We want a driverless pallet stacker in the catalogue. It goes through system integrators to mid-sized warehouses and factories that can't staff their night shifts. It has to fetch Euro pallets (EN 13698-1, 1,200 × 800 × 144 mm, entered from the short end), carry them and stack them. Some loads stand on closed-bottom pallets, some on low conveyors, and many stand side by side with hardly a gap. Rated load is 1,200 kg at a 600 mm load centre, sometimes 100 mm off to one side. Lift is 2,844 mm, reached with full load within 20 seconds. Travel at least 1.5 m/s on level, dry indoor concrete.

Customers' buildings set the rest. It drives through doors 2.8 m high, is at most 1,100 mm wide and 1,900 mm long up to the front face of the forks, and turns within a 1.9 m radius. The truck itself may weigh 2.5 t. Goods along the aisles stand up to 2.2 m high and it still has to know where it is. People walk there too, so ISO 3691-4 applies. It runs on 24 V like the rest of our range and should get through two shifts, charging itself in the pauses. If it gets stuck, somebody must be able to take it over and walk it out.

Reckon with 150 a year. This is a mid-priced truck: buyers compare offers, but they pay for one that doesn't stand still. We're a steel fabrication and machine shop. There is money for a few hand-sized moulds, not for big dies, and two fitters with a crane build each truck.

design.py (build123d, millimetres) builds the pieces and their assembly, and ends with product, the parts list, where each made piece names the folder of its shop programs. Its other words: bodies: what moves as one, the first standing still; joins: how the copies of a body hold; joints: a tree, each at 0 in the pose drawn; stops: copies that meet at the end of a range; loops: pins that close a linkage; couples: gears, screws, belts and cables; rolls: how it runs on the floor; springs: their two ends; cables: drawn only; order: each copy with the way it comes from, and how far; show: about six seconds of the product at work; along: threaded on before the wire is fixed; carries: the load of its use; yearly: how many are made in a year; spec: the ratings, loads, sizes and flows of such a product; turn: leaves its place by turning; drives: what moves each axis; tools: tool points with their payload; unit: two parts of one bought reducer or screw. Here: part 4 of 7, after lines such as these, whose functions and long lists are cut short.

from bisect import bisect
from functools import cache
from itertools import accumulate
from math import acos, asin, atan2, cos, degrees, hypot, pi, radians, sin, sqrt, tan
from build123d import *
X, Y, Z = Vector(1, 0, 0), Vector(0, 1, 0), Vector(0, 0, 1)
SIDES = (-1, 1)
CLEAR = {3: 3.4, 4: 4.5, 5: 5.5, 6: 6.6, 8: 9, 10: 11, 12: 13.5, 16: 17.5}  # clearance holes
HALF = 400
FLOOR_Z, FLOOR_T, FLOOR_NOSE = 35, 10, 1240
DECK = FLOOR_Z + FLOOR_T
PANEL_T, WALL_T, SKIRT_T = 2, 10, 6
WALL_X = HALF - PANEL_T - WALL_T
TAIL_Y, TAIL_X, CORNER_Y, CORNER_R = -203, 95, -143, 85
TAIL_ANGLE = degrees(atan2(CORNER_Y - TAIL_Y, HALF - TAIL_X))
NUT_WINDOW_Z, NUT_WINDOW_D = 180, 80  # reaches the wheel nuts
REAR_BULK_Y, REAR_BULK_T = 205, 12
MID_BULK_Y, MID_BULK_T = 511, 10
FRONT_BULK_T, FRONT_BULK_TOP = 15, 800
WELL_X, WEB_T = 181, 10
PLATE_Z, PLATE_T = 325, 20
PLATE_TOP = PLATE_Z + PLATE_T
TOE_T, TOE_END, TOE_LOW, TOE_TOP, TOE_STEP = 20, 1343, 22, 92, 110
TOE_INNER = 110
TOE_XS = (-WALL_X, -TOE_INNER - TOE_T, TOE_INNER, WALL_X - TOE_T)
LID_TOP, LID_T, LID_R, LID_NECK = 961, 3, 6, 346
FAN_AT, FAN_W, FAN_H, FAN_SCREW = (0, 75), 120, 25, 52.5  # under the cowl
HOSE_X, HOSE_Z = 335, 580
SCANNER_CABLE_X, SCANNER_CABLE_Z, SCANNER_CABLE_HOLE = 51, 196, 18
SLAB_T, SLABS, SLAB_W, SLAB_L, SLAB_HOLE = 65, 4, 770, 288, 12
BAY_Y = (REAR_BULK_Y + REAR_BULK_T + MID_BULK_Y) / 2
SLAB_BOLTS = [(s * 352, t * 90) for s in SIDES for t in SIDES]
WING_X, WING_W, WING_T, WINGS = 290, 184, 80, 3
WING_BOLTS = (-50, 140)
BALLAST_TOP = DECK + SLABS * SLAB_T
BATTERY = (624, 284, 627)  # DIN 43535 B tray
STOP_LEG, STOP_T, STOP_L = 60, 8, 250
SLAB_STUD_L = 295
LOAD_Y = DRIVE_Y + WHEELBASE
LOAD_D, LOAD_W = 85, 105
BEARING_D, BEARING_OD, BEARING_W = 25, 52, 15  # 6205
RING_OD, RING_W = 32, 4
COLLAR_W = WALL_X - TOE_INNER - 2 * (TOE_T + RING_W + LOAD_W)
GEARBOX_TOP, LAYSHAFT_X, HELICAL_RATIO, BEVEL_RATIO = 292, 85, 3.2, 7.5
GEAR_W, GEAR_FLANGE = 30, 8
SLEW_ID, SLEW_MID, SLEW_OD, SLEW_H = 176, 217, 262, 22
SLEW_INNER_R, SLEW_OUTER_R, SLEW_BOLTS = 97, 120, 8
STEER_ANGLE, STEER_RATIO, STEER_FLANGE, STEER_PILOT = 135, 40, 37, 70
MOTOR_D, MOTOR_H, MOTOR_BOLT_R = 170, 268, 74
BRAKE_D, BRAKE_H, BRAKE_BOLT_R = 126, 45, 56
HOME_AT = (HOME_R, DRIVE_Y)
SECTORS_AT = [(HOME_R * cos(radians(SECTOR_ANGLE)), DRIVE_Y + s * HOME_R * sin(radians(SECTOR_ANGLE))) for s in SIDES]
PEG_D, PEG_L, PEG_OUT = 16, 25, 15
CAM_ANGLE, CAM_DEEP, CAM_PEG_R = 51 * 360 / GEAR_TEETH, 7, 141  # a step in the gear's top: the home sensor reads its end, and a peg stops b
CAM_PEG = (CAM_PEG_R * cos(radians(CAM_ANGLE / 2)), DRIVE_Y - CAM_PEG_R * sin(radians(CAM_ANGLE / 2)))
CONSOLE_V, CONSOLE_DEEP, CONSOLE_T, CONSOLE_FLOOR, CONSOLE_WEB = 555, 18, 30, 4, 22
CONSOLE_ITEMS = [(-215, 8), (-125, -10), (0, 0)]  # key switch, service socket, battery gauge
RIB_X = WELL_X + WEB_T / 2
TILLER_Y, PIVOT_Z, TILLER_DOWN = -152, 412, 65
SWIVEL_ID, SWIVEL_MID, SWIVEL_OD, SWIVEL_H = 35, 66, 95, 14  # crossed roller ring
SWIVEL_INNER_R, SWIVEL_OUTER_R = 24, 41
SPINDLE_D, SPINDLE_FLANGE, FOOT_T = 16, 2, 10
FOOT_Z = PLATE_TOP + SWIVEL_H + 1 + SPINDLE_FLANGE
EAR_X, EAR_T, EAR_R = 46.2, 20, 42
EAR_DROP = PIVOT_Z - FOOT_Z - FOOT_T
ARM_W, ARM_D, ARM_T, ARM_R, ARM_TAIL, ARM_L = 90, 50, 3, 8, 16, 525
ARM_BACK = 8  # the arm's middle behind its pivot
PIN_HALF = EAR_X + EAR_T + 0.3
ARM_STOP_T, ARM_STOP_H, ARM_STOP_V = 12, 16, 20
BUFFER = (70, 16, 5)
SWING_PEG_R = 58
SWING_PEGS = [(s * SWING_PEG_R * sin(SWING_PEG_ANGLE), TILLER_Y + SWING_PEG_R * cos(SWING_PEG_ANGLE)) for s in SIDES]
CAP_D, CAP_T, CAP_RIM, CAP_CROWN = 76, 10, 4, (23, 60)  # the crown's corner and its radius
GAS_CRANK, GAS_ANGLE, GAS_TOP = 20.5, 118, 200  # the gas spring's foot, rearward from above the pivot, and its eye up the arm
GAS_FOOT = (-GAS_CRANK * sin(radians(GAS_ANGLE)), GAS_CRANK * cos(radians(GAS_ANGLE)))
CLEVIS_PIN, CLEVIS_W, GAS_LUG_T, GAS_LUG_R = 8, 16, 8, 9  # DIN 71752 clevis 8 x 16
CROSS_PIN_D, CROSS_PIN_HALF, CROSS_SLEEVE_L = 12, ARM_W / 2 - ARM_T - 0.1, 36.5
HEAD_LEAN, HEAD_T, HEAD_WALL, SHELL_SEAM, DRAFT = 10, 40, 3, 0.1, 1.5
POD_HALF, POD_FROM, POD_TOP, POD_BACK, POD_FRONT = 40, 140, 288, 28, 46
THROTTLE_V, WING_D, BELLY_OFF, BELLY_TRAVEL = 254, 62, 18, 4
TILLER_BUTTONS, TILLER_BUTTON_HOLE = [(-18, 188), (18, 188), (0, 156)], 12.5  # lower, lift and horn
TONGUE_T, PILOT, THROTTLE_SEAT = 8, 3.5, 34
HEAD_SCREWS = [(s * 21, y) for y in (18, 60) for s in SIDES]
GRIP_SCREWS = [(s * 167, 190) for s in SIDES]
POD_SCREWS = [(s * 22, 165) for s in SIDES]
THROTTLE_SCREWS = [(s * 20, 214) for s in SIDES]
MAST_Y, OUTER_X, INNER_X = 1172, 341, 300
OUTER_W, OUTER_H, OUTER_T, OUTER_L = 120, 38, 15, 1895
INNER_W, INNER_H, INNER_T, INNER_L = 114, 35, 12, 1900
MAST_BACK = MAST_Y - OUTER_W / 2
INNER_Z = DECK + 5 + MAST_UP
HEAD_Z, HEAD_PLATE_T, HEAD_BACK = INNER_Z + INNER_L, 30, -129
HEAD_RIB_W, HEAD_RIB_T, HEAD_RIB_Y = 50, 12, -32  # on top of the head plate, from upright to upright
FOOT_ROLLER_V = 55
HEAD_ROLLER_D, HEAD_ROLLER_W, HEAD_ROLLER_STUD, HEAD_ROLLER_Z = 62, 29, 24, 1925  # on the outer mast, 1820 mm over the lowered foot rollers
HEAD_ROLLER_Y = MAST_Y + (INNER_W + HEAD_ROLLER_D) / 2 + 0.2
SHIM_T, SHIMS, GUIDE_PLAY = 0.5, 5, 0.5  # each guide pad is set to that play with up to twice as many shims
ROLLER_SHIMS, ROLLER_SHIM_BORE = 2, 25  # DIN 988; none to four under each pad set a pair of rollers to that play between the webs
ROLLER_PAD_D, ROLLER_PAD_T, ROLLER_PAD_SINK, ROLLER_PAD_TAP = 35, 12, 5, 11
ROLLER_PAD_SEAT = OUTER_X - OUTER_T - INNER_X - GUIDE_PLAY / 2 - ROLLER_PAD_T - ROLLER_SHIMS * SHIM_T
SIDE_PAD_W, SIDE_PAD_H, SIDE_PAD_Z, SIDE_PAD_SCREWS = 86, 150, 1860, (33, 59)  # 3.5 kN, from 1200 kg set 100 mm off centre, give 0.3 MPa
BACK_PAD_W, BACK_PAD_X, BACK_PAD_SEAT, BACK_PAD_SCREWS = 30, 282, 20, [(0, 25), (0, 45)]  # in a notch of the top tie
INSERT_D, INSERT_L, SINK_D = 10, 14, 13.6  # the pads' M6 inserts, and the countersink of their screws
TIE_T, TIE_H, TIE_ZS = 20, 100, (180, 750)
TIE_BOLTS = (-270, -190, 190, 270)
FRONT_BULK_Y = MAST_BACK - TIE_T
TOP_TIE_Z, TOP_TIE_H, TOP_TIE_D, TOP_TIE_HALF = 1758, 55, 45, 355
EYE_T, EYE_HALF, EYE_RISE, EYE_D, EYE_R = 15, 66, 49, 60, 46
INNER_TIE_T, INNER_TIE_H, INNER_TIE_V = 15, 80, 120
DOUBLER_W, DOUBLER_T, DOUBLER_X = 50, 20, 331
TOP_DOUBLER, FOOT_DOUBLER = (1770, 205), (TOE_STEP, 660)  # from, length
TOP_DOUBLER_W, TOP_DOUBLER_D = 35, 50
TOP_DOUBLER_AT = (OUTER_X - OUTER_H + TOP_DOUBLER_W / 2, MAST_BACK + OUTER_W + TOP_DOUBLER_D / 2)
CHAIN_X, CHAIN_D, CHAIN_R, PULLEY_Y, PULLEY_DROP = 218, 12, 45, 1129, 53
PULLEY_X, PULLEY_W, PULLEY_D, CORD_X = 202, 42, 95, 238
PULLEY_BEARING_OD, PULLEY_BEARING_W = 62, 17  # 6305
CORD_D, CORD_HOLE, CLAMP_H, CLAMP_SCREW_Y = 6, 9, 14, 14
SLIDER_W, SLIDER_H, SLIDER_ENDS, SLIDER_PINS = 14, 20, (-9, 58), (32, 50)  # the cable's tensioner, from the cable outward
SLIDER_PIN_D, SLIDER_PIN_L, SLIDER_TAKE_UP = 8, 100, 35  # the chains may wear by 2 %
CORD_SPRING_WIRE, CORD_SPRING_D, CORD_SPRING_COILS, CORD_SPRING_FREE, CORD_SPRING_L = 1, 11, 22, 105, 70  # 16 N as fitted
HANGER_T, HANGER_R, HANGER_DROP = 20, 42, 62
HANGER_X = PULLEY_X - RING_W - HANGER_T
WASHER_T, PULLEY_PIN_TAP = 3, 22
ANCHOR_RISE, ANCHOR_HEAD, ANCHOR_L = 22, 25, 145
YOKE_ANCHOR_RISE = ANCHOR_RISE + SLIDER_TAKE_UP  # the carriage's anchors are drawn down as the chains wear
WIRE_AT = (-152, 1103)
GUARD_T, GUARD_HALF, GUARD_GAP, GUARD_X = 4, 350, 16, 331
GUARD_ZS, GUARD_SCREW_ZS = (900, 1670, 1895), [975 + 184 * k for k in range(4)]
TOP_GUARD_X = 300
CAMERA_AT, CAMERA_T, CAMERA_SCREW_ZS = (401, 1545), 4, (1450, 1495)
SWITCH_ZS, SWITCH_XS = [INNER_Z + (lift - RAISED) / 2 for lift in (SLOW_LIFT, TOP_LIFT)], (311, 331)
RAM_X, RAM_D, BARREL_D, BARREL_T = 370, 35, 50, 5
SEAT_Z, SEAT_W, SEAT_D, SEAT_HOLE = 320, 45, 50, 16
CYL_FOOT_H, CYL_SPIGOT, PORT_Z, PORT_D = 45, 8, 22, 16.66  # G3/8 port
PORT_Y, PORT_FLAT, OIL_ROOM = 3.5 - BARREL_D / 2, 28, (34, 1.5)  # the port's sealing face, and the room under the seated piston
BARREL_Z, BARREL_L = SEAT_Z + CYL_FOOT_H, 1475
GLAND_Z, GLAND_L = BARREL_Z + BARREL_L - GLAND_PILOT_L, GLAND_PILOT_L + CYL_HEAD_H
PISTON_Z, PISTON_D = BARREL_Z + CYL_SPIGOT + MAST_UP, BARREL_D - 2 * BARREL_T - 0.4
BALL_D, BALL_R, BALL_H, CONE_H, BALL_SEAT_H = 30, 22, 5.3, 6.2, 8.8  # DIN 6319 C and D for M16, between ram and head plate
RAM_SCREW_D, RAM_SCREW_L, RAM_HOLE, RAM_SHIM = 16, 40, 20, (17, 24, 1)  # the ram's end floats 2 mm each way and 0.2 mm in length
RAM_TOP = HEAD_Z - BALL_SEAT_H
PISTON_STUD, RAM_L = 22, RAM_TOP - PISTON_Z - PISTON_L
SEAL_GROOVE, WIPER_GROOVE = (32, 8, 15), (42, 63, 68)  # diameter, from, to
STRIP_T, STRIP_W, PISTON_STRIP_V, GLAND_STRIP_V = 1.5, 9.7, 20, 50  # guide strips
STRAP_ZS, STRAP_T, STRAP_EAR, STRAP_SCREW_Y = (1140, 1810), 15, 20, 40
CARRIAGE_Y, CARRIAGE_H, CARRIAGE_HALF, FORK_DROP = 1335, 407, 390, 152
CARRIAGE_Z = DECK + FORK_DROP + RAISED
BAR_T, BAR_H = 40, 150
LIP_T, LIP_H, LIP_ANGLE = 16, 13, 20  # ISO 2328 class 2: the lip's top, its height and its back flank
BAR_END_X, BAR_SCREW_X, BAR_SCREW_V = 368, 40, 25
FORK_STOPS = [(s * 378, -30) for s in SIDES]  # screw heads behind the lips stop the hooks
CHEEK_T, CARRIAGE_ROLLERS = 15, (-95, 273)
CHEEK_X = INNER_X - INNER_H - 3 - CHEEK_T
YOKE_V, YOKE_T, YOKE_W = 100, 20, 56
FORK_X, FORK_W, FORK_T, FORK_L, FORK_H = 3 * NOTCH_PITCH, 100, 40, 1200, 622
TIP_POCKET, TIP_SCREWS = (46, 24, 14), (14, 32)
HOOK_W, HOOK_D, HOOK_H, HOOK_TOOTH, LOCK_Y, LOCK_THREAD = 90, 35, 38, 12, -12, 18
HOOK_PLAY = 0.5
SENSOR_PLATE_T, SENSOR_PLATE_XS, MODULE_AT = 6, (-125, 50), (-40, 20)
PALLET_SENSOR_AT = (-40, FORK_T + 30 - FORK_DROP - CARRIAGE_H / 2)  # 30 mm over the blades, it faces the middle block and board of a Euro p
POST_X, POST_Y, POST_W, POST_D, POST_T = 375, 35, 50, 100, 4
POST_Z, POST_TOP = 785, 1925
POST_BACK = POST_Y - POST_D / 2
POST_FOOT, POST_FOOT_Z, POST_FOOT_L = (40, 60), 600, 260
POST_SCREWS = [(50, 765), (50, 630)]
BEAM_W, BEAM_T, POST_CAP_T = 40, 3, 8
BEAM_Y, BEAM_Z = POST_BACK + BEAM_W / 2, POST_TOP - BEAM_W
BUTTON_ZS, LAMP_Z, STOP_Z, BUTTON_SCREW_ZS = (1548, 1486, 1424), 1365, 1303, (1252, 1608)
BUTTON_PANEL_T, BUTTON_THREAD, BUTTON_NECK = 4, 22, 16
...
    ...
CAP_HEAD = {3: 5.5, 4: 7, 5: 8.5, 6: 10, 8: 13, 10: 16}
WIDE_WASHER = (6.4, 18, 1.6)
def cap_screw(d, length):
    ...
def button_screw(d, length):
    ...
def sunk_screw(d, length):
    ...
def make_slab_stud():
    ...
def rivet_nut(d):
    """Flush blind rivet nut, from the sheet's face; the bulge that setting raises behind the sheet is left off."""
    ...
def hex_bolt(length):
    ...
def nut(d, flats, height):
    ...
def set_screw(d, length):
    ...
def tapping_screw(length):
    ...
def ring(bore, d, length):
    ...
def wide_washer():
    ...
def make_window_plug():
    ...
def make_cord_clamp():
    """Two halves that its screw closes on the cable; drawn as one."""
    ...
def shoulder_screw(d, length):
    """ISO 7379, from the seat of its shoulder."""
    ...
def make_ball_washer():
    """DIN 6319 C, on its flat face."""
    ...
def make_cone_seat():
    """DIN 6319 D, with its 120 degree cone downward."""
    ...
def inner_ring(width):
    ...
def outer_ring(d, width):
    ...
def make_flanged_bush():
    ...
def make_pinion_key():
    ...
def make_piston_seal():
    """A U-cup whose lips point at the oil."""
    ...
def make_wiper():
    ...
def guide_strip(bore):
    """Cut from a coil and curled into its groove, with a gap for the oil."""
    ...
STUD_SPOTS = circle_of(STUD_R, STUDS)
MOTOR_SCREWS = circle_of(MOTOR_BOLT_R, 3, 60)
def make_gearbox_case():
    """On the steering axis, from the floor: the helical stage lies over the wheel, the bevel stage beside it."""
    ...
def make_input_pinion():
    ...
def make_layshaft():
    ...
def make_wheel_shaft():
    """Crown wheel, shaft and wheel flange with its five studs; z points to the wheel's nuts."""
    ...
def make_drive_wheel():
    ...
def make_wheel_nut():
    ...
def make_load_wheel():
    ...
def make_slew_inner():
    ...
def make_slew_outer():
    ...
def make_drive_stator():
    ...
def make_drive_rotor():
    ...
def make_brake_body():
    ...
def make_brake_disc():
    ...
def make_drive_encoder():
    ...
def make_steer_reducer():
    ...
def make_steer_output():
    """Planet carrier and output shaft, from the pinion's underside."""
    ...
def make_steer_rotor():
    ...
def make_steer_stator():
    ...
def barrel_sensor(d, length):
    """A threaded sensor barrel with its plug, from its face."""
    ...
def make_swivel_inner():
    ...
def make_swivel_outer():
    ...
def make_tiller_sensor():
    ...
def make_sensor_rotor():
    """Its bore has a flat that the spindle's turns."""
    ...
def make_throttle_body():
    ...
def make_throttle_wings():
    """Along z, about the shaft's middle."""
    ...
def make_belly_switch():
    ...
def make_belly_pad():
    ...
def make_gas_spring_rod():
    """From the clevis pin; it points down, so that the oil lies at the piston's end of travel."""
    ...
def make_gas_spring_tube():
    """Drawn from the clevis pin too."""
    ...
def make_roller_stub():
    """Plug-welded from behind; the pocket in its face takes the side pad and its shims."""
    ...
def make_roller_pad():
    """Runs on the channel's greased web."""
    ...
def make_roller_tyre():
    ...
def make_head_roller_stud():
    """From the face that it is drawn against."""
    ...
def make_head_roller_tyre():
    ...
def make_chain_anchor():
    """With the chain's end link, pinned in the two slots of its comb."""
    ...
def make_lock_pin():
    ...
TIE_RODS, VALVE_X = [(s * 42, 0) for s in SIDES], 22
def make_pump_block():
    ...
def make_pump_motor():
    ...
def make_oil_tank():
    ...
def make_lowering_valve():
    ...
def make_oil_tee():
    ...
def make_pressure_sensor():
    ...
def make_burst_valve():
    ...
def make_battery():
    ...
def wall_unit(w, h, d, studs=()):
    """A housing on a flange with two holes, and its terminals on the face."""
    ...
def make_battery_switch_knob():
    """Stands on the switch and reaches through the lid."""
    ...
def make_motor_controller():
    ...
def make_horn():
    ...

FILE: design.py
@cache
def make_scanner():
    """Safety laser scanner: it stands on z = 0 and looks toward -y."""
    w, d, h = SCANNER
    with BuildPart() as part:
        extrude(outline(mirrored([(w / 2, -d / 2, 16), (w / 2, d / 2, 5)])), 98)
        spin([(0, 98), (44, 98), (36, 104), (45, 134), (47, 134), (47, h, 4), (0, h)])
        extrude(across(-d / 2) * oblong(-22, 22, 30, 80, 3), -1.5, mode=Mode.SUBTRACT)  # display
        drill(5, 10, [(*p, 0) for p in corners(SCANNER_SCREW, SCANNER_SCREW)], Z)
        with Locations(*[(s * w / 2, 12 * k, 49) for s in SIDES for k in range(-2, 4)]):
            Box(3, 6, 74, mode=Mode.SUBTRACT)  # ribbed flanks
        rod(12, SOCKET_L, [(0, d / 2, SCANNER_PLUG_V)], Y)
    return part.part


@cache
def m12_plug(angled=False):
    """A lead's keyed, moulded plug, from the mouth of its coupling nut; an angled one leaves toward +x."""
    v, out = PLUG_ELBOW
    length = v + PLUG_D / 2 if angled else PLUG_L
    with BuildPart() as part:
        spin([(0, 0), (PLUG_D / 2, 0), (PLUG_D / 2, 12), (PLUG_D / 2 - 1, 12), (PLUG_D / 2 - 1, length, 2), (0, length)])
        if angled:
            rod(10, out, [(0, 0, v)], X)
        drill(12, SOCKET_THREAD_L + 1, [(0, 0, 0)], Z)
    return part.part


@cache
def make_laser_body():
    with BuildPart() as part:
        block(-50, 50, -53, 53, 0, 50, 14)
        chamfer(part.edges().group_by(Axis.Z)[-1], 6)
        block(-50, 50, -53, 53, 24, 26, mode=Mode.SUBTRACT)  # the seam between its halves
        block(-49, 49, -52, 52, 24, 26, 13)
        with Locations(*[(12 * k, s * 53, 35) for s in SIDES for k in range(-2, 3)]):
            Box(6, 3, 12, mode=Mode.SUBTRACT)  # ribs
        rod(76, 8, [(0, 0, 50)])
        drill(5, 10, [(*p, 0) for p in corners(*LASER_SCREWS)], Z)
        rod(14, 28, [(-50, y, 14) for y in LASER_SOCKET_YS], -X)
    return part.part


@cache
def make_laser_head():
    with BuildPart() as part:
        spin([(0, 0), (31, 0), (34, 50), (40, 50), (40, 55, 2), (0, 55)])
    return part.part


TOWER_RINGS = [(0, 32), (66, 76), (108, 115)]


@cache
def make_tower_body():
    with BuildPart() as part:
        rod(12, TOWER_RINGS[-1][1], [(0, 0, 0)])
        for z0, z1 in TOWER_RINGS:
            rod(46, z1 - z0, [(0, 0, z0)])
        rod(BUTTON_THREAD, 12, [(0, 0, 0)], -Z)
    return part.part


@cache
def make_tower_lens():
    return ring(12, 45, TOWER_RINGS[2][0] - TOWER_RINGS[1][1])


@cache
def make_aerial():
    with BuildPart() as part:
        spin([(0, -10), (6, -10), (6, 0), (15, 0), (14, 62, 5), (0, 62)])
    return part.part


@cache
def make_display():
    w, h, d = DISPLAY
    with BuildPart() as part:
        block(-w / 2, w / 2, -h / 2, h / 2, 0, d, 5)
        chamfer(part.edges().group_by(Axis.Z)[-1], 1.5)
        block(12 - w / 2, w / 2 - 12, 12 - h / 2, h / 2 - 12, d - 1.5, d, mode=Mode.SUBTRACT)
        drill(4, 10, [(*p, 0) for p in corners(VESA / 2, VESA / 2)], Z)
        rod(13, 18, [(x, -h / 2, d / 2) for x in (-66, -42, -18)], -Y)
    return part.part


@cache
def make_spot_lamp():
    """It shines along +z."""
    with BuildPart() as part:
        for z, k in ((0, 0.7), (30, 1), (56, 1)):
            with BuildSketch(Plane.XY.offset(z)):
                Ellipse(54 * k, 34 * k)
        loft(ruled=True)
        with BuildSketch(Plane.XY.offset(56)):
            Ellipse(47, 27)
        extrude(amount=-4, mode=Mode.SUBTRACT)
        for p in corners(17, 11.5):
            spin([(0, 0), (10.5, 0), (9, 3), (0, 4)], Pos(*p, 52))  # lenses
        drill(8, 14, [(0, 0, 0)], Z)
    return part.part


@cache
def panel_device(d, h, thread=BUTTON_THREAD, behind=BUTTON_NECK, keyed=False):
    """A button, lamp or gauge whose head is d across and h high, on a threaded neck; a lug keys it in the panel's notch."""
    w, reach = BUTTON_NOTCH
    with BuildPart() as part:
        spin([(0, -behind), (thread / 2 - 0.6, -behind), (thread / 2, 0.6 - behind), (thread / 2, 0), (d / 2, 0), (d / 2, 0.6 * h), (0.42 * d, 0.75 * h), (0.38 * d, 0.75 * h), (0.36 * d, h), (0, h)])
        if keyed:
            block(0, reach - 0.3, 0.15 - w / 2, w / 2 - 0.15, -2.5, 0)
    return part.part


@cache
def make_push_button():
    with BuildPart() as part:
        add(panel_device(29, 14, keyed=True))
        block(-14, 14, 0, 32, 0, 2, 2)  # legend carrier
    return part.part


@cache
def make_contact_block():
    """From the panel's back: the ring nut that turns in it."""
    w, h, d = CONTACT_BLOCK
    with BuildPart() as part:
        rod(w - 1, 8, [(0, 0, 0)], -Z)
        block(-w / 2, w / 2, -h / 2, h / 2, -d, -8, 2)
        drill(BUTTON_THREAD, BUTTON_NECK, [(0, 0, 0)])
    return part.part


@cache
def make_key_switch():
    with BuildPart() as part:
        add(panel_device(30, 12, keyed=True))
        extrude(across(2) * outline(mirrored([(4, 11), (4, 17), (12, 20, 3), (12, 38, 8)])), 4)
    return part.part


@cache
def make_stop_head():
    with BuildPart() as part:
        spin([(0, 0), (11, 0), (11, 8), (19, 10), (19, 17, 3), (10, 21, 8), (0, 21)])
    return part.part


@cache
def make_camera():
    with BuildPart() as part:
        rod(20, 14, [(0, 0, 0)], Y)
        block(-8, 8, 0, 14, 0, 26, 3)
        with Locations(Pos(0, 0, 40) * Rot(90, 0, 0)):
            Cylinder(21, 46)
        rod(28, 8, [(0, 23, 40)], Y)
        drill(6, 12, [(0, 0, 0)], Y)
        block(-25, 25, -30, 0, -15, 17, mode=Mode.SUBTRACT)
    return part.part


@cache
def flat_sensor(w, h, d, spots, screw):
    with BuildPart() as part:
        block(-w / 2, w / 2, -h / 2, h / 2, 0, d, min(w, h) / 4)
        holes(CLEAR[screw], spots)
        drill(CAP_HEAD[screw] + 1, screw + 0.5, [(*p, d) for p in spots])
    return part.part


@cache
def make_draw_wire():
    with BuildPart() as part:
        block(-55, 55, -10, 10, 0, 4, 4)
        extrude(along(-32) * oblong(-58, 9, 0, 66, 10), 64)
        rod(40, 30, [(-32, -28, 36)], -X)
        rod(10, 10, [(0, 1, 62)])
        holes(CLEAR[5], [(s * 45, 0) for s in SIDES])
    return part.part


@cache
def make_wire_damper():
    with BuildPart() as part:
        spin([(0, 14), (4, 14), (4, 0), (24, 0), (24, -80, 6), (4, -80), (4, -90), (0, -90)])
    return part.part


@cache
def make_charge_link():
    w, h, d = LINK
    with BuildPart() as part:
        block(-w / 2, w / 2, -h / 2, h / 2, 0, d, 3)
        chamfer(part.edges().group_by(Axis.Z)[-1], 2)
        drill(24, 7, [(LINK_AT[0] - POST_SCREWS[1][0], POST_SCREWS[1][1] - LINK_AT[1], 0)], Z)
        drill(5, 12, [(26, s * 60, 0) for s in SIDES], Z)
        drill(SCANNER_CABLE_HOLE + 4, 3, [(*p, 0) for p in LINK_PORTS], Z)
        rod(9, 3, [(w / 2, y, 34) for y in (-18, -48)], X)  # lamps
    return part.part


@cache
def make_rescue_socket():
    """Capped; its neck takes the two leads through the skirt."""
    with BuildPart() as part:
        add(wall_unit(*RESCUE_SIZE))
        rod(*RESCUE_NECK, [(0, 0, 0)], -Z)
    return part.part


# ======== Places of the copies ========
UP, DOWN, REAR = Pos(), Rot(180, 0, 0), Rot(90, 0, 0)
SLEW = DRIVE * Pos(0, 0, GEARBOX_TOP + GEAR_FLANGE)
BRAKE = MOTOR * Pos(0, 0, MOTOR_H)
PUMP = BAY * Pos(*PUMP_AT)
CONTROLLERS = [BAY * Pos(s * CONTROLLER_X, COOLER_Z, COOLER[2]) for s in SIDES]
MAST_FACE = across(MAST_BACK)
SENSOR_PLATE = CARRIAGE * Pos(0, 0, CARRIAGE_H / 2) * across(-BAR_T)
LASER_PLATE = ROOF * Pos(0, 0, LASER_LEG)
THROTTLE = HEAD * Pos(0, THROTTLE_V) * Rot(0, 90, 0)
MAST_ROLLERS = [facing((s * INNER_X, MAST_Y, INNER_Z + FOOT_ROLLER_V), X * s) for s in SIDES]
FORK_ROLLERS = [facing((s * (CHEEK_X + CHEEK_T), MAST_Y, CARRIAGE_Z + z), X * s) for s in SIDES for z in CARRIAGE_ROLLERS]
ROLLERS = MAST_ROLLERS + FORK_ROLLERS
HEAD_ROLLERS = [facing((s * (OUTER_X - OUTER_H), HEAD_ROLLER_Y, HEAD_ROLLER_Z), X * -s) for s in SIDES]
BEARINGS = [w * Pos(0, 0, z) for w in LOAD_WHEELS for z in (-LOAD_W / 2, LOAD_W / 2 - BEARING_W)]
PULLEY_BEARINGS = [p * Pos(0, 0, z) for p in PULLEYS for z in (0, PULLEY_BEARING_W + RING_W)]
ANCHOR_SEATS = [Pos(s * CHAIN_X, y, z) for y, z in ((PULLEY_Y - CHAIN_R, TOP_TIE_Z + TOP_TIE_H), (PULLEY_Y + CHAIN_R, CARRIAGE_Z + YOKE_V + YOKE_T)) for s in SIDES]
ANCHORS = [at * Pos(0, 0, rise) for at, rise in zip(ANCHOR_SEATS, (ANCHOR_RISE, ANCHOR_RISE, YOKE_ANCHOR_RISE, YOKE_ANCHOR_RISE))]
SLIDER = Pos(CORD_X, PULLEY_Y - CHAIN_R, TOP_TIE_Z - CORD_SPRING_L - SLIDER_H)
SLIDER_SLACK = CORD_SPRING_L + SLIDER_H - SLIDER_PIN_L
SIDE_PADS = [Plane((s * (OUTER_X - OUTER_T), MAST_Y, SIDE_PAD_Z), x_dir=Y, z_dir=X * -s).location for s in SIDES]  # on the faces that back them
BACK_PADS = [Plane((s * BACK_PAD_X, MAST_BACK - BACK_PAD_SEAT, TOP_TIE_Z), x_dir=-X, z_dir=Y).location for s in SIDES]
SHIM_PACK, ON_SHIMS = [Pos(0, 0, k * SHIM_T) for k in reversed(range(SHIMS))], Pos(0, 0, SHIMS * SHIM_T)
ROLLER_SHIM_PACK, ON_ROLLER_SHIMS = [Pos(0, 0, ROLLER_PAD_SEAT + k * SHIM_T) for k in range(ROLLER_SHIMS)], Pos(0, 0, ROLLER_PAD_SEAT + ROLLER_SHIMS * SHIM_T)
SIDE_PAD_FIXINGS = [at * Pos(*p) for at in SIDE_PADS for p in corners(*SIDE_PAD_SCREWS)]
BACK_PAD_FIXINGS = [at * Pos(*p) for at in BACK_PADS for p in BACK_PAD_SCREWS]
CORD_CLAMPS = [SLIDER * DOWN * Rot(0, 0, -90), ANCHOR_SEATS[3] * Pos(CORD_X - CHAIN_X, 0)]
ARM_STOPS = [PIVOT * Rot(turn, 0, 0) * Pos(0, s * (ARM_D + ARM_STOP_T) / 2 + gap - ARM_BACK, ARM_STOP_V + ARM_STOP_H / 2) for s, turn, gap in ((1, 0, BUFFER[2]), (-1, TILLER_DOWN, 0))]
GAS_EYE = ARM * Pos(0, 0, GAS_TOP)
CLEVIS_FACE = GAS * along(-CLEVIS_W / 2)
DISPLAY_FIXINGS = [SCREEN * facing(p, X) for p in DISPLAY_ARM_SCREWS]
BEAM_FIXINGS = on(Pos(0, BEAM_Y), BEAM_SCREWS, BEAM_Z, -Z)
BUTTON_FIXINGS = [p for at in BUTTON_PANELS for p in on(at, [(0, z) for z in BUTTON_SCREW_ZS], 0)]
BEAM_FACE_FIXING = facing((BEAM_FACE_SCREW_X, POST_BACK, BEAM_Z + BEAM_W / 2), -Y)
LASER_FIXINGS = on(ROOF, corners(*LASER_LEGS), 0)
BUTTONS = [at * Pos(0, z) for at in BUTTON_PANELS for z in (*BUTTON_ZS, STOP_Z)]  # on the panels' backs
ON_PANEL = Pos(0, 0, BUTTON_PANEL_T)
CONSOLE_BACKS = [CONSOLE * Pos(*p, -CONSOLE_DEEP) for p in CONSOLE_ITEMS]
ON_CONSOLE = Pos(0, 0, CONSOLE_FLOOR)
HEAD_BUTTONS = on(HEAD, TILLER_BUTTONS, SHELL_SEAM + POD_BACK)
LUGS = [CHARGE * Pos(0, s * PAD_V, CHARGE_T - TERMINAL_L) * Rot(0, 180, 0) for s in SIDES]
FAN = Pos(*FAN_AT, LID_TOP - LID_T - FAN_H)
ISOLATOR_PLACE = BAY * Pos(*ISOLATOR_AT) * Rot(0, 0, 90)
TEE = Pos(HOSE_X, MID_BULK_Y + MID_BULK_T, HOSE_Z) * Rot(-90, 0, 0) * Rot(0, 0, -90)
PRESSURE_SENSOR = TEE * facing((16, 0, 20), X)
ON_BRACKET = Pos(0, 0, BRACKET_T)
BAR_ENDS = [(s * BAR_END_X, -BAR_T / 2) for s in SIDES]
TIP_SENSORS = [f * Pos(FORK_TIP - sum(TIP_SCREWS) / 2 + 2, FORK_T / 2, FORK_W - TIP_POCKET[2]) for f in FORKS]
SWITCHES = [MAST_FACE * Pos(sum(SWITCH_XS) / 2 - 14, z) for z in SWITCH_ZS]
ON_WASHER = Pos(0, 0, WIDE_WASHER[2])
GUARD_FIXINGS = on(MAST_FACE, [(s * GUARD_X, z) for s in SIDES for z in GUARD_SCREW_ZS], GUARD_GAP + GUARD_T)
TOP_GUARD_FIXINGS = on(MAST_FACE, [(s * TOP_GUARD_X, TOP_TIE_Z + TOP_TIE_H - 15) for s in SIDES], TOP_TIE_D + GUARD_T)
INSULATOR_FIXINGS = on(CHARGE, [(s * CHARGE_SCREW_X, 0) for s in SIDES], CHARGE_T)
SLANTS = [Pos(s * TAIL_X, TAIL_Y, SCANNER_CABLE_Z) * Rot(0, 0, s * TAIL_ANGLE) for s in SIDES]
PLATE_GROMMETS = [at * facing((s * SCANNER_CABLE_X, 0, 0), Y) for s, at in zip(SIDES, SLANTS)] + on(CHARGE_LINK, LINK_PORTS, -SKIRT_T)
POST_GROMMETS = [facing((POST_W / 2 - POST_X, POST_Y, DISPLAY_LEADS_Z), -X), facing((POST_X, POST_BACK, spot(CURTAIN, z=SCANNER_PLUG_V).Z), Y), facing((POST_X - POST_W / 2, POST_Y, TRUNK_Z), X)]
BOX_GROMMETS = [BOX * Pos(*SPOT_CABLE), *on(ROOF, [(LASER_CABLE_X, y) for y in LASER_SOCKET_YS], -BOX_T)]
SCANNERS = [at * Pos(0, -SCANNER_OUT, SCANNER_Z) * Rot(0, 180, 0) for at in PODS] + [CURTAIN * Rot(0, 0, -90), NOSE_SCANNER]
SOCKET_THREAD_AT = (0, SCANNER[1] / 2 + SOCKET_L - SOCKET_THREAD_L, SCANNER_PLUG_V)
STRAIGHT_PLUGS = [at * facing(SOCKET_THREAD_AT, Y) for at in (*SCANNERS[:2], NOSE_SCANNER)]
CURTAIN_PLUG = Plane(spot(SCANNERS[2], *SOCKET_THREAD_AT), x_dir=Y, z_dir=X).location

# The studs of the drive bay's units, from each unit's middle
PLUG_STUDS = ((-14, -28), (14, -28))  # minus, plus
ISOLATOR_STUDS = ((15, 12), (-15, -12))  # in, out
FUSE_STUDS = ((20, 24), (20, -24), (-1, 24), (-25, 24), (-1, -24), (-25, -24))  # battery, main, control, charging, steering in and out
CONTACTOR_STUDS = ((18, 20), (-18, 20))  # in, out
CONVERTER_STUDS = ((-20, 35), (20, 35), (-20, -35))  # plus and minus in, and the output's 0 V


def both_sides(x, spots):
    """Screws that go into each flank at these (y, z)."""
    return [facing((s * x, *p), X * s) for s in SIDES for p in spots]


def flipped(s):
    """Turns a flat piece over for the left side."""
    return Rot(0, 90 - 90 * s, 0)


if __name__ == "__main__":
    assembly = Compound(children=[
        Pos(0, 0, FLOOR_Z) * make_floor_plate(),  # Floor plate-1
        *[along(x) * make_side_wall() for x in (-WALL_X - WALL_T, WALL_X)],  # Side wall
        Pos() * make_skirt(),  # Skirt-1
        across(REAR_BULK_Y + REAR_BULK_T) * make_rear_bulkhead(),  # Rear bulkhead-1
        across(MID_BULK_Y + MID_BULK_T) * make_mid_bulkhead(),  # Mid bulkhead-1
        across(FRONT_BULK_Y) * make_front_bulkhead(),  # Front bulkhead-1
        *[along(x) * make_toe_plate() for x in TOE_XS],  # Toe plate
        *[along(s * (TOE_INNER + TOE_T / 2) - WEB_T / 2) * make_toe_rib() for s in SIDES],  # Toe rib
        *[along(s * RIB_X - WEB_T / 2) * make_well_web() for s in SIDES],  # Well web
        Pos(0, 0, PLATE_Z) * make_drive_plate(),  # Drive plate-1
        *[along(s * RIB_X - WEB_T / 2) * make_hood_rib() for s in SIDES],  # Hood rib

        *[Pos(*p, PLATE_TOP + PEG_OUT - PEG_L) * make_stop_peg() for p in SWING_PEGS],  # Stop peg
        Pos(*CAM_PEG, GEARBOX_TOP + GEAR_W - CAM_DEEP + 2) * make_stop_peg(),  # Stop peg-3
        Pos(0, TILLER_Y + SWING_PEG_R, FOOT_Z - PEG_OUT) * make_stop_peg(),  # Stop peg-4
        *[at * DOWN * nut(10, 17, 8) for at in both_sides(HALF - SKIRT_T, BUMPER_SCREWS)],  # Bumper nut
        facing((0, TAIL_Y, NUT_WINDOW_Z), Y) * make_window_plug(),  # Window plug-1

        *[Pos(0, BAY_Y, DECK + k * SLAB_T) * make_ballast_slab() for k in range(SLABS)],  # Ballast slab
        *[Pos(s * WING_X, 0, DECK + (k + (s < 0)) * WING_T) * flipped(s) * make_ballast_wing() for s in SIDES for k in range(WINGS)],  # Ballast wing
        *[Pos(s * (BATTERY[0] / 2 + 2), BAY_Y, BALLAST_TOP) * Rot(0, 0, 90 - 90 * s) * REAR * make_battery_stop() for s in SIDES],  # Battery stop
        *[at * ring(10.5, 20, 2) for at in on(Pos(0, BAY_Y), SLAB_BOLTS, BALLAST_TOP + STOP_T)],  # Slab washer
        *[at * make_slab_stud() for at in on(Pos(0, BAY_Y), SLAB_BOLTS, FLOOR_Z + SLAB_STUD_L)],  # Slab stud
        *[at * nut(10, 16, 11.4) for at in on(Pos(0, BAY_Y), SLAB_BOLTS, BALLAST_TOP + STOP_T + 2)],  # Slab nut
        *[Pos(s * WING_X, y, DECK + WINGS * WING_T) * cap_screw(10, 250) for s in SIDES for y in WING_BOLTS],  # Wing bolt
        Pos(0, BAY_Y, BALLAST_TOP) * make_battery(),  # Battery-1

        *[at * make_load_wheel() for at in LOAD_WHEELS],  # Load wheel
        *[at * inner_ring(BEARING_W) for at in BEARINGS],  # Bearing inner ring
        *[at * outer_ring(BEARING_OD, BEARING_W) for at in BEARINGS],  # Bearing outer ring
        *[facing((s * TOE_INNER, LOAD_Y, LOAD_D / 2), X * s) * make_load_axle() for s in SIDES],  # Load axle
        *[facing((s * (TOE_INNER + TOE_T + k * (RING_W + LOAD_W)), LOAD_Y, LOAD_D / 2), X * s) * make_spacer_ring() for s in SIDES for k in (0, 1)],  # Spacer ring
        *[facing((s * (WALL_X - TOE_T - COLLAR_W), LOAD_Y, LOAD_D / 2), X * s) * make_axle_collar() for s in SIDES],  # Axle collar
        *[Pos(x + TOE_T / 2, LOAD_Y, (LOAD_D + BEARING_D) / 2 + 35) * set_screw(8, 35) for x in TOE_XS],  # Axle set screw

        DRIVE * make_gearbox_case(),  # Gearbox case-1
        MOTOR * make_input_pinion(),  # Input pinion-1
        DRIVE * Pos(LAYSHAFT_X, 0) * make_layshaft(),  # Layshaft-1
        WHEEL * make_wheel_shaft(),  # Wheel shaft-1
        WHEEL * make_drive_wheel(),  # Drive wheel-1
        *[at * make_wheel_nut() for at in on(WHEEL, STUD_SPOTS, 2)],  # Wheel nut
        MOTOR * make_steering_gear(),  # Steering gear-1
        SLEW * make_slew_inner(),  # Slewing inner ring-1
        SLEW * make_slew_outer(),  # Slewing outer ring-1
        *[at * cap_screw(8, 30) for at in on(SLEW, GEAR_SCREWS, SLEW_H - 9)],  # Gear screw
        *[at * cap_screw(8, 35) for at in on(DRIVE, circle_of(SLEW_INNER_R, SLEW_BOLTS, 22.5), PLATE_TOP)],  # Slewing screw
        MOTOR * make_drive_stator(),  # Drive stator-1
        MOTOR * make_drive_rotor(),  # Drive rotor-1
        *[at * cap_screw(6, 20) for at in on(MOTOR, MOTOR_SCREWS, 12)],  # Motor screw
        BRAKE * make_brake_body(),  # Brake body-1
        BRAKE * make_brake_disc(),  # Brake disc-1
        *[at * cap_screw(6, 55) for at in on(BRAKE, circle_of(BRAKE_BOLT_R, 3, 90), BRAKE_H)],  # Brake screw
        BRAKE * Pos(0, 0, BRAKE_H) * make_drive_encoder(),  # Drive encoder-1
        *[at * cap_screw(4, 10) for at in on(BRAKE, [(s * 34, 0) for s in SIDES], BRAKE_H + 3)],  # Encoder screw
        STEERING * make_steer_reducer(),  # Steer reducer-1
        STEERING * make_steer_stator(),  # Steer stator-1
        STEERING * make_steer_rotor(),  # Steer rotor-1
        PINION * make_steer_output(),  # Steer output-1
        PINION * make_pinion_key(),  # Pinion key-1
        PINION * make_steering_pinion(),  # Steering pinion-1
        PINION * DOWN * make_end_washer(),  # End washer-1
        PINION * DOWN * Pos(0, 0, WASHER_T) * button_screw(8, 20),  # End screw-1
        *[at * cap_screw(6, 20) for at in on(STEERING, corners(STEER_FLANGE, STEER_FLANGE), 8)],  # Steer motor screw
        Pos(*HOME_AT, PLATE_Z - 1) * barrel_sensor(12, 45),  # Home sensor-1
        *[Pos(*p, PLATE_Z - 1) * barrel_sensor(12, 45) for p in SECTORS_AT],  # Sector sensor
        *[Pos(*p, PLATE_TOP) * nut(12, 18, 6) for p in (HOME_AT, *SECTORS_AT)],  # Home sensor nut

        SWIVEL * make_swivel_inner(),  # Swivel inner ring-1
        SWIVEL * make_swivel_outer(),  # Swivel outer ring-1
        *[at * cap_screw(5, 20) for at in on(SWIVEL, circle_of(SWIVEL_OUTER_R, 4, 45), SWIVEL_H - 5.5)],  # Swivel screw
        Pos(0, TILLER_Y, PLATE_Z) * DOWN * make_tiller_sensor(),  # Tiller sensor-1
        Pos(0, TILLER_Y, PLATE_Z) * DOWN * make_sensor_rotor(),  # Sensor rotor-1
        *[at * cap_screw(4, 10) for at in on(SWIVEL, [(s * 26, 0) for s in SIDES], -PLATE_T - 3, -Z)],  # Tiller sensor screw
        Pos(0, TILLER_Y, FOOT_Z - SPINDLE_FLANGE) * make_tiller_spindle(),  # Tiller spindle-1
        Pos(0, TILLER_Y, FOOT_Z) * make_tiller_base(),  # Tiller base-1
        *[PIVOT * along(x) * make_tiller_ear() for x in (-EAR_X - EAR_T, EAR_X)],  # Tiller ear
        *[at * button_screw(5, 20) for at in on(PIVOT, circle_of(SWIVEL_INNER_R, 4, 45), -EAR_DROP)],  # Tiller base screw
        *[PIVOT * facing((s * EAR_X, 0, 0), X * s) * make_flanged_bush() for s in SIDES],  # Tiller bush
        *[at * make_tiller_stop() for at in ARM_STOPS],  # Tiller stop
        ARM_STOPS[0] * across(-ARM_STOP_T / 2) * make_tiller_buffer(),  # Tiller buffer-1
        ARM * make_tiller_arm(),  # Tiller arm-1
        PIVOT * along(0) * make_tiller_pin(),  # Tiller pin-1
        PIVOT * Pos(0, *GAS_FOOT) * along(-GAS_LUG_T / 2) * make_spring_lug(),  # Spring lug-1
        GAS * make_gas_spring_rod(),  # Gas spring rod-1
        GAS * make_gas_spring_tube(),  # Gas spring tube-1
        CLEVIS_FACE * shoulder_screw(CLEVIS_PIN, CLEVIS_W),  # Clevis screw-1
        CLEVIS_FACE * DOWN * nut(6, 10, 7),  # Clevis nut-1
        GAS_EYE * along(0) * make_cross_pin(),  # Cross pin-1
        *[GAS_EYE * facing((s * CROSS_PIN_HALF, 0, 0), X * -s) * ring(CROSS_PIN_D + 0.2, 16, CROSS_SLEEVE_L) for s in SIDES],  # Cross pin sleeve
        *[GAS_EYE * facing((s * ARM_W / 2, 0, 0), X * s) * button_screw(6, 16) for s in SIDES],  # Cross pin screw
        *[PIVOT * facing((s * PIN_HALF, 0, 0), X * s) * make_tiller_cap() for s in SIDES],  # Tiller cap
        *[PIVOT * facing((s * (PIN_HALF + CAP_T), 0, 0), X * s) * button_screw(6, 20) for s in SIDES],  # Tiller cap screw
        HEAD * Pos(0, 0, -TONGUE_T / 2) * make_tiller_tongue(),  # Tiller tongue-1
        HEAD * Rot(0, 180, 0) * make_front_shell(),  # Front shell-1
        HEAD * Pos(0, 0, SHELL_SEAM) * make_rear_shell(),  # Rear shell-1
        *[at * tapping_screw(22) for at in on(HEAD, HEAD_SCREWS, -TONGUE_T / 2 - HEAD_WALL, -Z)],  # Handle screw
        HEAD * make_throttle_body(),  # Throttle body-1
        THROTTLE * make_throttle_wings(),  # Throttle wings-1
        *[at * tapping_screw(13) for at in on(HEAD, THROTTLE_SCREWS, 4 - THROTTLE_SEAT)],  # Throttle screw
        BELLY * make_belly_switch(),  # Belly switch-1
        BELLY * make_belly_pad(),  # Belly pad-1
        BELLY * Pos(0, 0, -HEAD_WALL - 6) * nut(12, 18, 6),  # Belly switch nut-1
        HEAD * Pos(0, 0, SHELL_SEAM) * make_pod_cover(),  # Pod cover-1
        *[at * panel_device(17, 4, 12, 14) for at in HEAD_BUTTONS],  # Tiller button
        *[at * Pos(0, 0, -HEAD_WALL - 6) * nut(12, 18, 6) for at in HEAD_BUTTONS],  # Tiller button nut
        *[at * tapping_screw(16) for at in on(HEAD, POD_SCREWS + GRIP_SCREWS, -HEAD_WALL, -Z)],  # Pod screw

        BAY * Pos(0, COOLER_Z) * make_cooling_plate(),  # Cooling plate-1
        CONTROLLERS[0] * make_motor_controller(),  # Traction controller-1
        CONTROLLERS[1] * make_motor_controller(),  # Pump controller-1
        *[at * cap_screw(6, 30) for at in on(BAY * Pos(0, COOLER_Z), COOLER_SCREWS, COOLER[2] + 10)],  # Controller screw
        BAY * Pos(BAY_X, PLUG_Z) * wall_unit(70, 90, POWER_OUT, PLUG_STUDS),  # Battery plug-1
        ISOLATOR_PLACE * wall_unit(*ISOLATOR, ISOLATOR_STUDS),  # Battery switch-1
        Pos(*ISOLATOR_KNOB_AT, ISOLATOR_AT[1] + ISOLATOR[0] / 2) * make_battery_switch_knob(),  # Battery switch knob-1
        BAY * Pos(BAY_X, FUSE_Z) * wall_unit(74, 80, POWER_OUT, FUSE_STUDS),  # Fuse block-1
        BAY * Pos(BAY_X, CONTACTOR_Z) * wall_unit(64, 80, POWER_OUT, CONTACTOR_STUDS),  # Main contactor-1
        BAY * Pos(BAY_X, STEER_DRIVE_Z) * wall_unit(76, 130, 46, ((-22, 45), (22, 45), (0, -45))),  # Steer controller-1
        BAY * Pos(BAY_X, CONVERTER_Z) * wall_unit(76, 110, 40, CONVERTER_STUDS),  # Converter-1
        BAY * Pos(*JUNCTION_AT) * wall_unit(76, 50, 30),  # Safety junction-1
        *[at * cap_screw(6, 16) for at in on(BAY, BAY_SCREWS, 4)],  # Bay screw
        BAY * Pos(*HORN_AT) * make_horn(),  # Horn-1
        BAY * Pos(HORN_AT[0], HORN_AT[1] + 58, 3) * button_screw(6, 12),  # Horn screw-1
        PUMP * make_pump_block(),  # Pump block-1
        PUMP * Pos(0, 30, PUMP_OUT) * Rot(-90, 0, 0) * make_pump_motor(),  # Pump motor-1
        Pos(PUMP_AT[0], REAR_BULK_Y - PUMP_OUT, PUMP_AT[1] - 30) * make_oil_tank(),  # Oil tank-1
        PUMP * Pos(VALVE_X, 0, PUMP_OUT + 55) * make_lowering_valve(),  # Lowering valve-1
        *[at * cap_screw(10, 25) for at in on(PUMP, corners(*PUMP_SCREWS), 12)],  # Pump screw
        TEE * make_oil_tee(),  # Oil tee-1
        PRESSURE_SENSOR * make_pressure_sensor(),  # Pressure sensor-1
        across(MID_BULK_Y) * Pos(HOSE_X, HOSE_Z) * nut(22, 30, 7),  # Oil tee nut-1

        Pos(-OUTER_X, MAST_Y, DECK) * Rot(0, 0, -90) * make_left_upright(),  # Left upright-1
        Pos(OUTER_X, MAST_Y, DECK) * Rot(0, 0, 90) * make_right_upright(),  # Right upright-1
        *[MAST_FACE * Pos(0, z) * make_mast_tie() for z in TIE_ZS],  # Mast tie
        Pos(0, MAST_BACK, TOP_TIE_Z) * make_top_tie(),  # Top tie-1
        across(PULLEY_Y - CHAIN_R + EYE_T / 2) * Pos(0, TOP_TIE_Z + TOP_TIE_H) * make_lifting_eye(),  # Lifting eye-1
        *[Pos(s * TOP_DOUBLER_AT[0], TOP_DOUBLER_AT[1], TOP_DOUBLER[0]) * make_top_doubler() for s in SIDES],  # Top doubler
        *[Pos(s * DOUBLER_X, MAST_BACK + OUTER_W + DOUBLER_T / 2, FOOT_DOUBLER[0]) * make_foot_doubler() for s in SIDES],  # Foot doubler
        *[Pos(s * (OUTER_X + SEAT_W / 2), MAST_Y, SEAT_Z) * Rot(0, 0, 90 - 90 * s) * make_cylinder_seat() for s in SIDES],  # Cylinder seat
        *[at * hex_bolt(35) for at in on(across(FRONT_BULK_Y), [(x, z) for x in TIE_BOLTS for z in TIE_ZS], FRONT_BULK_T)],  # Mast bolt
        *[Pos(s * INNER_X, MAST_Y, INNER_Z) * Rot(0, 0, 90 * s) * make_inner_upright() for s in SIDES],  # Inner upright
        Pos(0, MAST_Y - (INNER_W - INNER_TIE_T) / 2, INNER_Z + INNER_TIE_V) * make_inner_tie(),  # Inner tie-1
        Pos(0, MAST_Y, HEAD_Z) * make_head_plate(),  # Head plate-1
        Pos(0, MAST_Y + HEAD_RIB_Y, HEAD_Z + HEAD_PLATE_T) * make_head_rib(),  # Head rib-1
        *[Pos(0, PULLEY_Y, HEAD_Z) * along(x) * make_pulley_hanger() for x in (-HANGER_X - HANGER_T, HANGER_X)],  # Pulley hanger
        *[at * make_roller_stub() for at in ROLLERS],  # Roller stub
        *[at * make_roller_tyre() for at in ROLLERS],  # Roller tyre
        *[at * level * ring(ROLLER_SHIM_BORE, ROLLER_PAD_D, SHIM_T) for at in ROLLERS for level in ROLLER_SHIM_PACK],  # Roller shim
        *[at * ON_ROLLER_SHIMS * make_roller_pad() for at in ROLLERS],  # Roller pad
        *[at * ON_ROLLER_SHIMS * Pos(0, 0, ROLLER_PAD_T - ROLLER_PAD_SINK) * button_screw(6, 16) for at in ROLLERS],  # Roller pad screw
        *[at * make_head_roller_stud() for at in HEAD_ROLLERS],  # Head roller stud
        *[at * make_head_roller_tyre() for at in HEAD_ROLLERS],  # Head roller tyre
        *[at * DOWN * Pos(0, 0, TOP_DOUBLER_W) * nut(HEAD_ROLLER_STUD, 36, 12) for at in HEAD_ROLLERS],  # Head roller nut
        *[at * ON_SHIMS * make_side_pad() for at in SIDE_PADS],  # Side pad
        *[at * level * make_side_shim() for at in SIDE_PADS for level in SHIM_PACK],  # Side shim
        *[at * DOWN * Pos(0, 0, OUTER_T - 0.08) * sunk_screw(6, 30) for at in SIDE_PAD_FIXINGS],  # Side pad screw
        *[at * ON_SHIMS * make_back_pad() for at in BACK_PADS],  # Back pad
        *[at * level * make_back_shim() for at in BACK_PADS for level in SHIM_PACK],  # Back shim
        *[at * DOWN * Pos(0, 0, TOP_TIE_D - BACK_PAD_SEAT - 0.08) * sunk_screw(6, 40) for at in BACK_PAD_FIXINGS],  # Back pad screw
        *[at * ON_SHIMS * ring(6, INSERT_D, INSERT_L) for at in SIDE_PAD_FIXINGS + BACK_PAD_FIXINGS],  # Pad insert
        *[at * make_chain_pulley() for at in PULLEYS],  # Chain pulley
        *[at * inner_ring(PULLEY_BEARING_W) for at in PULLEY_BEARINGS],  # Pulley inner ring
        *[at * outer_ring(PULLEY_BEARING_OD, PULLEY_BEARING_W) for at in PULLEY_BEARINGS],  # Pulley outer ring
        *[at * Pos(0, 0, 2 * PULLEY_BEARING_W + RING_W) * DOWN * make_pulley_pin() for at in PULLEYS],  # Pulley pin
        *[at * Pos(0, 0, z) * make_spacer_ring() for at in PULLEYS for z in (-RING_W, PULLEY_BEARING_W)],  # Spacer ring
        *[at * DOWN * Pos(0, 0, RING_W + HANGER_T) * make_end_washer() for at in PULLEYS],  # End washer
        *[at * DOWN * Pos(0, 0, RING_W + HANGER_T + WASHER_T) * button_screw(8, 20) for at in PULLEYS],  # End screw
        *[at * make_chain_anchor() for at in ANCHORS],  # Chain anchor
        *[at * nut(16, 24, 14.8) for at in ANCHOR_SEATS],  # Anchor lock nut
        *[at * Pos(0, 0, -t) * DOWN * nut(16, 24, 14.8) for at, t in zip(ANCHOR_SEATS, (TOP_TIE_H, TOP_TIE_H, YOKE_T, YOKE_T))],  # Anchor nut
        *[at * make_cord_clamp() for at in CORD_CLAMPS],  # Cord clamp
        *[at * Pos(0, CLAMP_SCREW_Y, CLAMP_H) * cap_screw(5, 25) for at in CORD_CLAMPS],  # Cord clamp screw
        SLIDER * make_cord_slider(),  # Cord slider-1
        SLIDER * Pos(SLIDER_PINS[0], 0, SLIDER_H) * make_cord_spring(),  # Cord spring-1
        SLIDER * Pos(SLIDER_PINS[1], 0, SLIDER_H) * ring(SLIDER_PIN_D + 0.4, 12, CORD_SPRING_L - SLIDER_TAKE_UP),  # Slider sleeve-1
        *[SLIDER * Pos(x, 0, SLIDER_H + CORD_SPRING_L) * DOWN * shoulder_screw(SLIDER_PIN_D, SLIDER_PIN_L) for x in SLIDER_PINS],  # Slider pin

        *[at * Pos(0, 0, SEAT_Z) * make_cylinder_foot() for at in CYLINDERS],  # Cylinder foot
        *[at * Pos(0, 0, BARREL_Z) * make_cylinder_barrel() for at in CYLINDERS],  # Cylinder barrel
        *[at * Pos(0, 0, BARREL_Z + BARREL_L) * make_cylinder_head() for at in CYLINDERS],  # Cylinder head
        *[at * Pos(0, 0, GLAND_Z) * make_cylinder_gland() for at in CYLINDERS],  # Cylinder gland
        *[at * Pos(0, 0, GLAND_Z + WIPER_GROOVE[1]) * make_wiper() for at in CYLINDERS],  # Wiper
        *[at * Pos(0, 0, PISTON_Z) * make_piston() for at in CYLINDERS],  # Piston
        *[at * Pos(0, 0, PISTON_Z + SEAL_GROOVE[1] + 0.7) * make_piston_seal() for at in CYLINDERS],  # Piston seal
        *[at * Pos(0, 0, PISTON_Z + PISTON_STRIP_V + 0.1) * guide_strip(BARREL_D - 2 * (BARREL_T + STRIP_T)) for at in CYLINDERS],  # Piston guide
        *[at * Pos(0, 0, GLAND_Z + GLAND_STRIP_V + 0.1) * guide_strip(RAM_D + 0.04) for at in CYLINDERS],  # Rod guide
        *[at * Pos(0, 0, RAM_TOP - RAM_L) * make_ram() for at in CYLINDERS],  # Ram
        *[at * Pos(0, 0, RAM_TOP) * make_ball_washer() for at in CYLINDERS],  # Ball washer
        *[at * Pos(0, 0, HEAD_Z - CONE_H) * make_cone_seat() for at in CYLINDERS],  # Cone seat
        *[at * Pos(0, 0, HEAD_Z + HEAD_PLATE_T) * ring(*RAM_SHIM) for at in CYLINDERS],  # Ram screw shim
        *[at * Pos(0, 0, RAM_TOP) * shoulder_screw(RAM_SCREW_D, RAM_SCREW_L) for at in CYLINDERS],  # Ram screw
        *[at * Pos(0, PORT_Y, SEAT_Z + PORT_Z) * REAR * make_burst_valve() for at in CYLINDERS],  # Burst valve

        *[at * Pos(0, 0, z) * Rot(0, 0, 90 - 90 * s) * make_cylinder_strap() for s, at in zip(SIDES, CYLINDERS) for z in STRAP_ZS],  # Cylinder strap
        *[at * cap_screw(8, 30) for at in both_sides(OUTER_X + STRAP_EAR, [(MAST_Y + t * STRAP_SCREW_Y, z + STRAP_T / 2) for z in STRAP_ZS for t in SIDES])],  # Strap screw

        CARRIAGE * Pos(0, 0, CARRIAGE_H) * make_carriage_bar(),  # Carriage bar-1
        CARRIAGE * Rot(0, 180, 0) * make_carriage_bar(),  # Carriage bar-2
        *[CARRIAGE * along(x) * make_carriage_cheek() for x in (-CHEEK_X - CHEEK_T, CHEEK_X)],  # Carriage cheek
        Pos(0, PULLEY_Y + CHAIN_R, CARRIAGE_Z + YOKE_V) * make_chain_yoke(),  # Chain yoke-1
        *[at * make_fork() for at in FORKS],  # Fork
        *[CARRIAGE * Pos(s * FORK_X, 0, 0) * at * make_fork_hook() for s in SIDES for at in (Pos(0, 0, CARRIAGE_H), Pos(0, 0, -HOOK_PLAY) * Rot(0, 180, 0))],  # Fork hook
        *[CARRIAGE * Pos(s * FORK_X, LOCK_Y, CARRIAGE_H + HOOK_H) * make_lock_pin() for s in SIDES],  # Fork lock pin
        *[CARRIAGE * at * Pos(*p, -LIP_H) * cap_screw(10, 25) for at in (Pos(0, 0, CARRIAGE_H), Rot(0, 180, 0)) for p in FORK_STOPS],  # Fork stop screw
        *[at * flat_sensor(40, 22, 13, ((-11, 0), (7, 0)), 4) for at in TIP_SENSORS],  # Fork tip sensor
        *[p * cap_screw(4, 16) for at in TIP_SENSORS for p in on(at, ((-11, 0), (7, 0)), 8.5)],  # Tip sensor screw
        *[at * flat_sensor(44, 38, 24, ((0, 0),), 10) for at in on(CARRIAGE, BAR_ENDS, CARRIAGE_H - BAR_H, -Z)],  # Load edge sensor
        *[at * cap_screw(10, 30) for at in on(CARRIAGE, BAR_ENDS, CARRIAGE_H - BAR_H - 13.5, -Z)],  # Edge sensor screw
        *[at * ring(10.5, 24, 12) for at in on(CARRIAGE, BAR_ENDS, BAR_H)],  # Backrest sleeve
        *[at * cap_screw(10, 30) for at in on(CARRIAGE, BAR_ENDS, BAR_H + 12)],  # Backrest screw
        SENSOR_PLATE * make_sensor_plate(),  # Sensor plate-1
        *[at * button_screw(6, 16) for at in on(SENSOR_PLATE, SENSOR_PLATE_SCREWS, SENSOR_PLATE_T)],  # Sensor plate screw
        SENSOR_PLATE * Pos(*PALLET_SENSOR_AT, -BAR_T + 4) * barrel_sensor(18, 52),  # Pallet sensor-1
        SENSOR_PLATE * Pos(*PALLET_SENSOR_AT, SENSOR_PLATE_T) * nut(18, 24, 4),  # Pallet sensor nut-1
        SENSOR_PLATE * Pos(*MODULE_AT, SENSOR_PLATE_T) * wall_unit(76, 56, 30),  # Carriage module-1
        *[at * button_screw(6, 10) for at in on(SENSOR_PLATE, shifted(FLANGE_SCREWS, *MODULE_AT), SENSOR_PLATE_T + 4)],  # Carriage module screw

        MAST_FACE * Pos(0, GUARD_ZS[0], GUARD_GAP) * make_lower_guard(),  # Lower guard-1
        *[at * ring(CLEAR[6], 14, GUARD_GAP) for at in on(MAST_FACE, [(s * GUARD_X, z) for s in SIDES for z in GUARD_SCREW_ZS], 0)],  # Guard spacer
        *[at * wide_washer() for at in GUARD_FIXINGS + TOP_GUARD_FIXINGS],  # Guard washer
        *[at * ON_WASHER * button_screw(6, 30) for at in GUARD_FIXINGS],  # Guard screw
        MAST_FACE * Pos(0, GUARD_ZS[1], TOP_TIE_D) * make_upper_guard(),  # Upper guard-1
        *[at * ON_WASHER * button_screw(6, 16) for at in TOP_GUARD_FIXINGS],  # Upper guard screw
        *[MAST_FACE * Pos(s * GUARD_X, CAMERA_SCREW_ZS[1], CAMERA_T * (s < 0)) * flipped(s) * make_camera_bracket() for s in SIDES],  # Camera bracket
        *[at * button_screw(6, 12) for at in on(MAST_FACE, [(s * GUARD_X, z) for s in SIDES for z in CAMERA_SCREW_ZS] + [(s * CAMERA_AT[0], CAMERA_AT[1]) for s in SIDES], CAMERA_T)],  # Camera screw
        *[Pos(s * CAMERA_AT[0], MAST_BACK, CAMERA_AT[1]) * make_camera() for s in SIDES],  # Mast camera
        *[at * flat_sensor(64, 20, 12, ((4, 0), (24, 0)), 4) for at in SWITCHES],  # Mast switch
        *[p * cap_screw(4, 16) for at in SWITCHES for p in on(at, ((4, 0), (24, 0)), 7.5)],  # Mast switch screw
        Pos(WIRE_AT[0], MAST_BACK - TIE_T / 2, FRONT_BULK_TOP) * make_draw_wire(),  # Height encoder-1
        *[Pos(WIRE_AT[0] + s * 45, MAST_BACK - TIE_T / 2, FRONT_BULK_TOP + 4) * cap_screw(5, 12) for s in SIDES],  # Height encoder screw
        Pos(*WIRE_AT, HEAD_Z) * make_wire_damper(),  # Wire damper-1
        across(FRONT_BULK_Y - FRONT_BULK_T) * Pos(*MAST_IO_AT) * wall_unit(76, 120, 34),  # Mast module-1
        *[at * cap_screw(6, 16) for at in on(across(FRONT_BULK_Y - FRONT_BULK_T) * Pos(*MAST_IO_AT), FLANGE_SCREWS, 4)],  # Mast module screw

        Pos(-POST_X, POST_Y, POST_Z) * make_left_post(),  # Left post-1
        Pos(POST_X, POST_Y, POST_Z) * make_right_post(),  # Right post-1
        *[Pos(s * (HALF - SKIRT_T - POST_FOOT[0] / 2), POST_FOOT_Y, POST_FOOT_Z) * make_post_foot() for s in SIDES],  # Post foot
        *[Pos(s * POST_X, POST_Y, POST_TOP) * make_post_cap() for s in SIDES],  # Post cap
        Pos(0, BEAM_Y, BEAM_Z + BEAM_W / 2) * make_cross_beam(),  # Cross beam-1
        *[at * button_screw(10, 30) for at in both_sides(HALF, POST_SCREWS)],  # Post screw
        *[at * Pos(0, STOP_Z) * make_button_panel() for at in BUTTON_PANELS],  # Button panel
        *[at * rivet_nut(5) for at in BUTTON_FIXINGS + [BEAM_FACE_FIXING]],  # Panel rivet nut
        BEAM_FACE_FIXING * button_screw(5, 12),  # Beam face screw-1
        *[at * button_screw(4, 8) for at in on(BUTTON_PANELS[0], [(0, z) for z in POST_TOP_SCREW_ZS], 0)],  # Post top screw
        *[at * Pos(0, 0, BUTTON_PANEL_T) * button_screw(5, 16) for at in BUTTON_FIXINGS],  # Button panel screw
        *[at * rivet_nut(6) for at in DISPLAY_FIXINGS + BEAM_FIXINGS + LASER_FIXINGS + [k * Pos(0, 0, -COVER_T) for k in KNOBS]],  # Rivet nut
        *[at * ON_PANEL * make_push_button() for at in BUTTONS[:3]],  # Mode button
        BUTTONS[4] * ON_PANEL * make_push_button(),  # Start button-1
        BUTTONS[5] * ON_PANEL * make_push_button(),  # Halt button-1
        BUTTONS[6] * ON_PANEL * make_push_button(),  # Reset button-1
        *[at * Pos(0, LAMP_Z, BUTTON_PANEL_T) * panel_device(13, 5, 8, 20) for at in BUTTON_PANELS],  # Ready lamp
        *[at * ON_PANEL * panel_device(42, 16, keyed=True) for at in BUTTONS[3::4]],  # Stop switch
        *[at * Pos(0, STOP_Z, BUTTON_PANEL_T + 16) * make_stop_head() for at in BUTTON_PANELS],  # Stop head
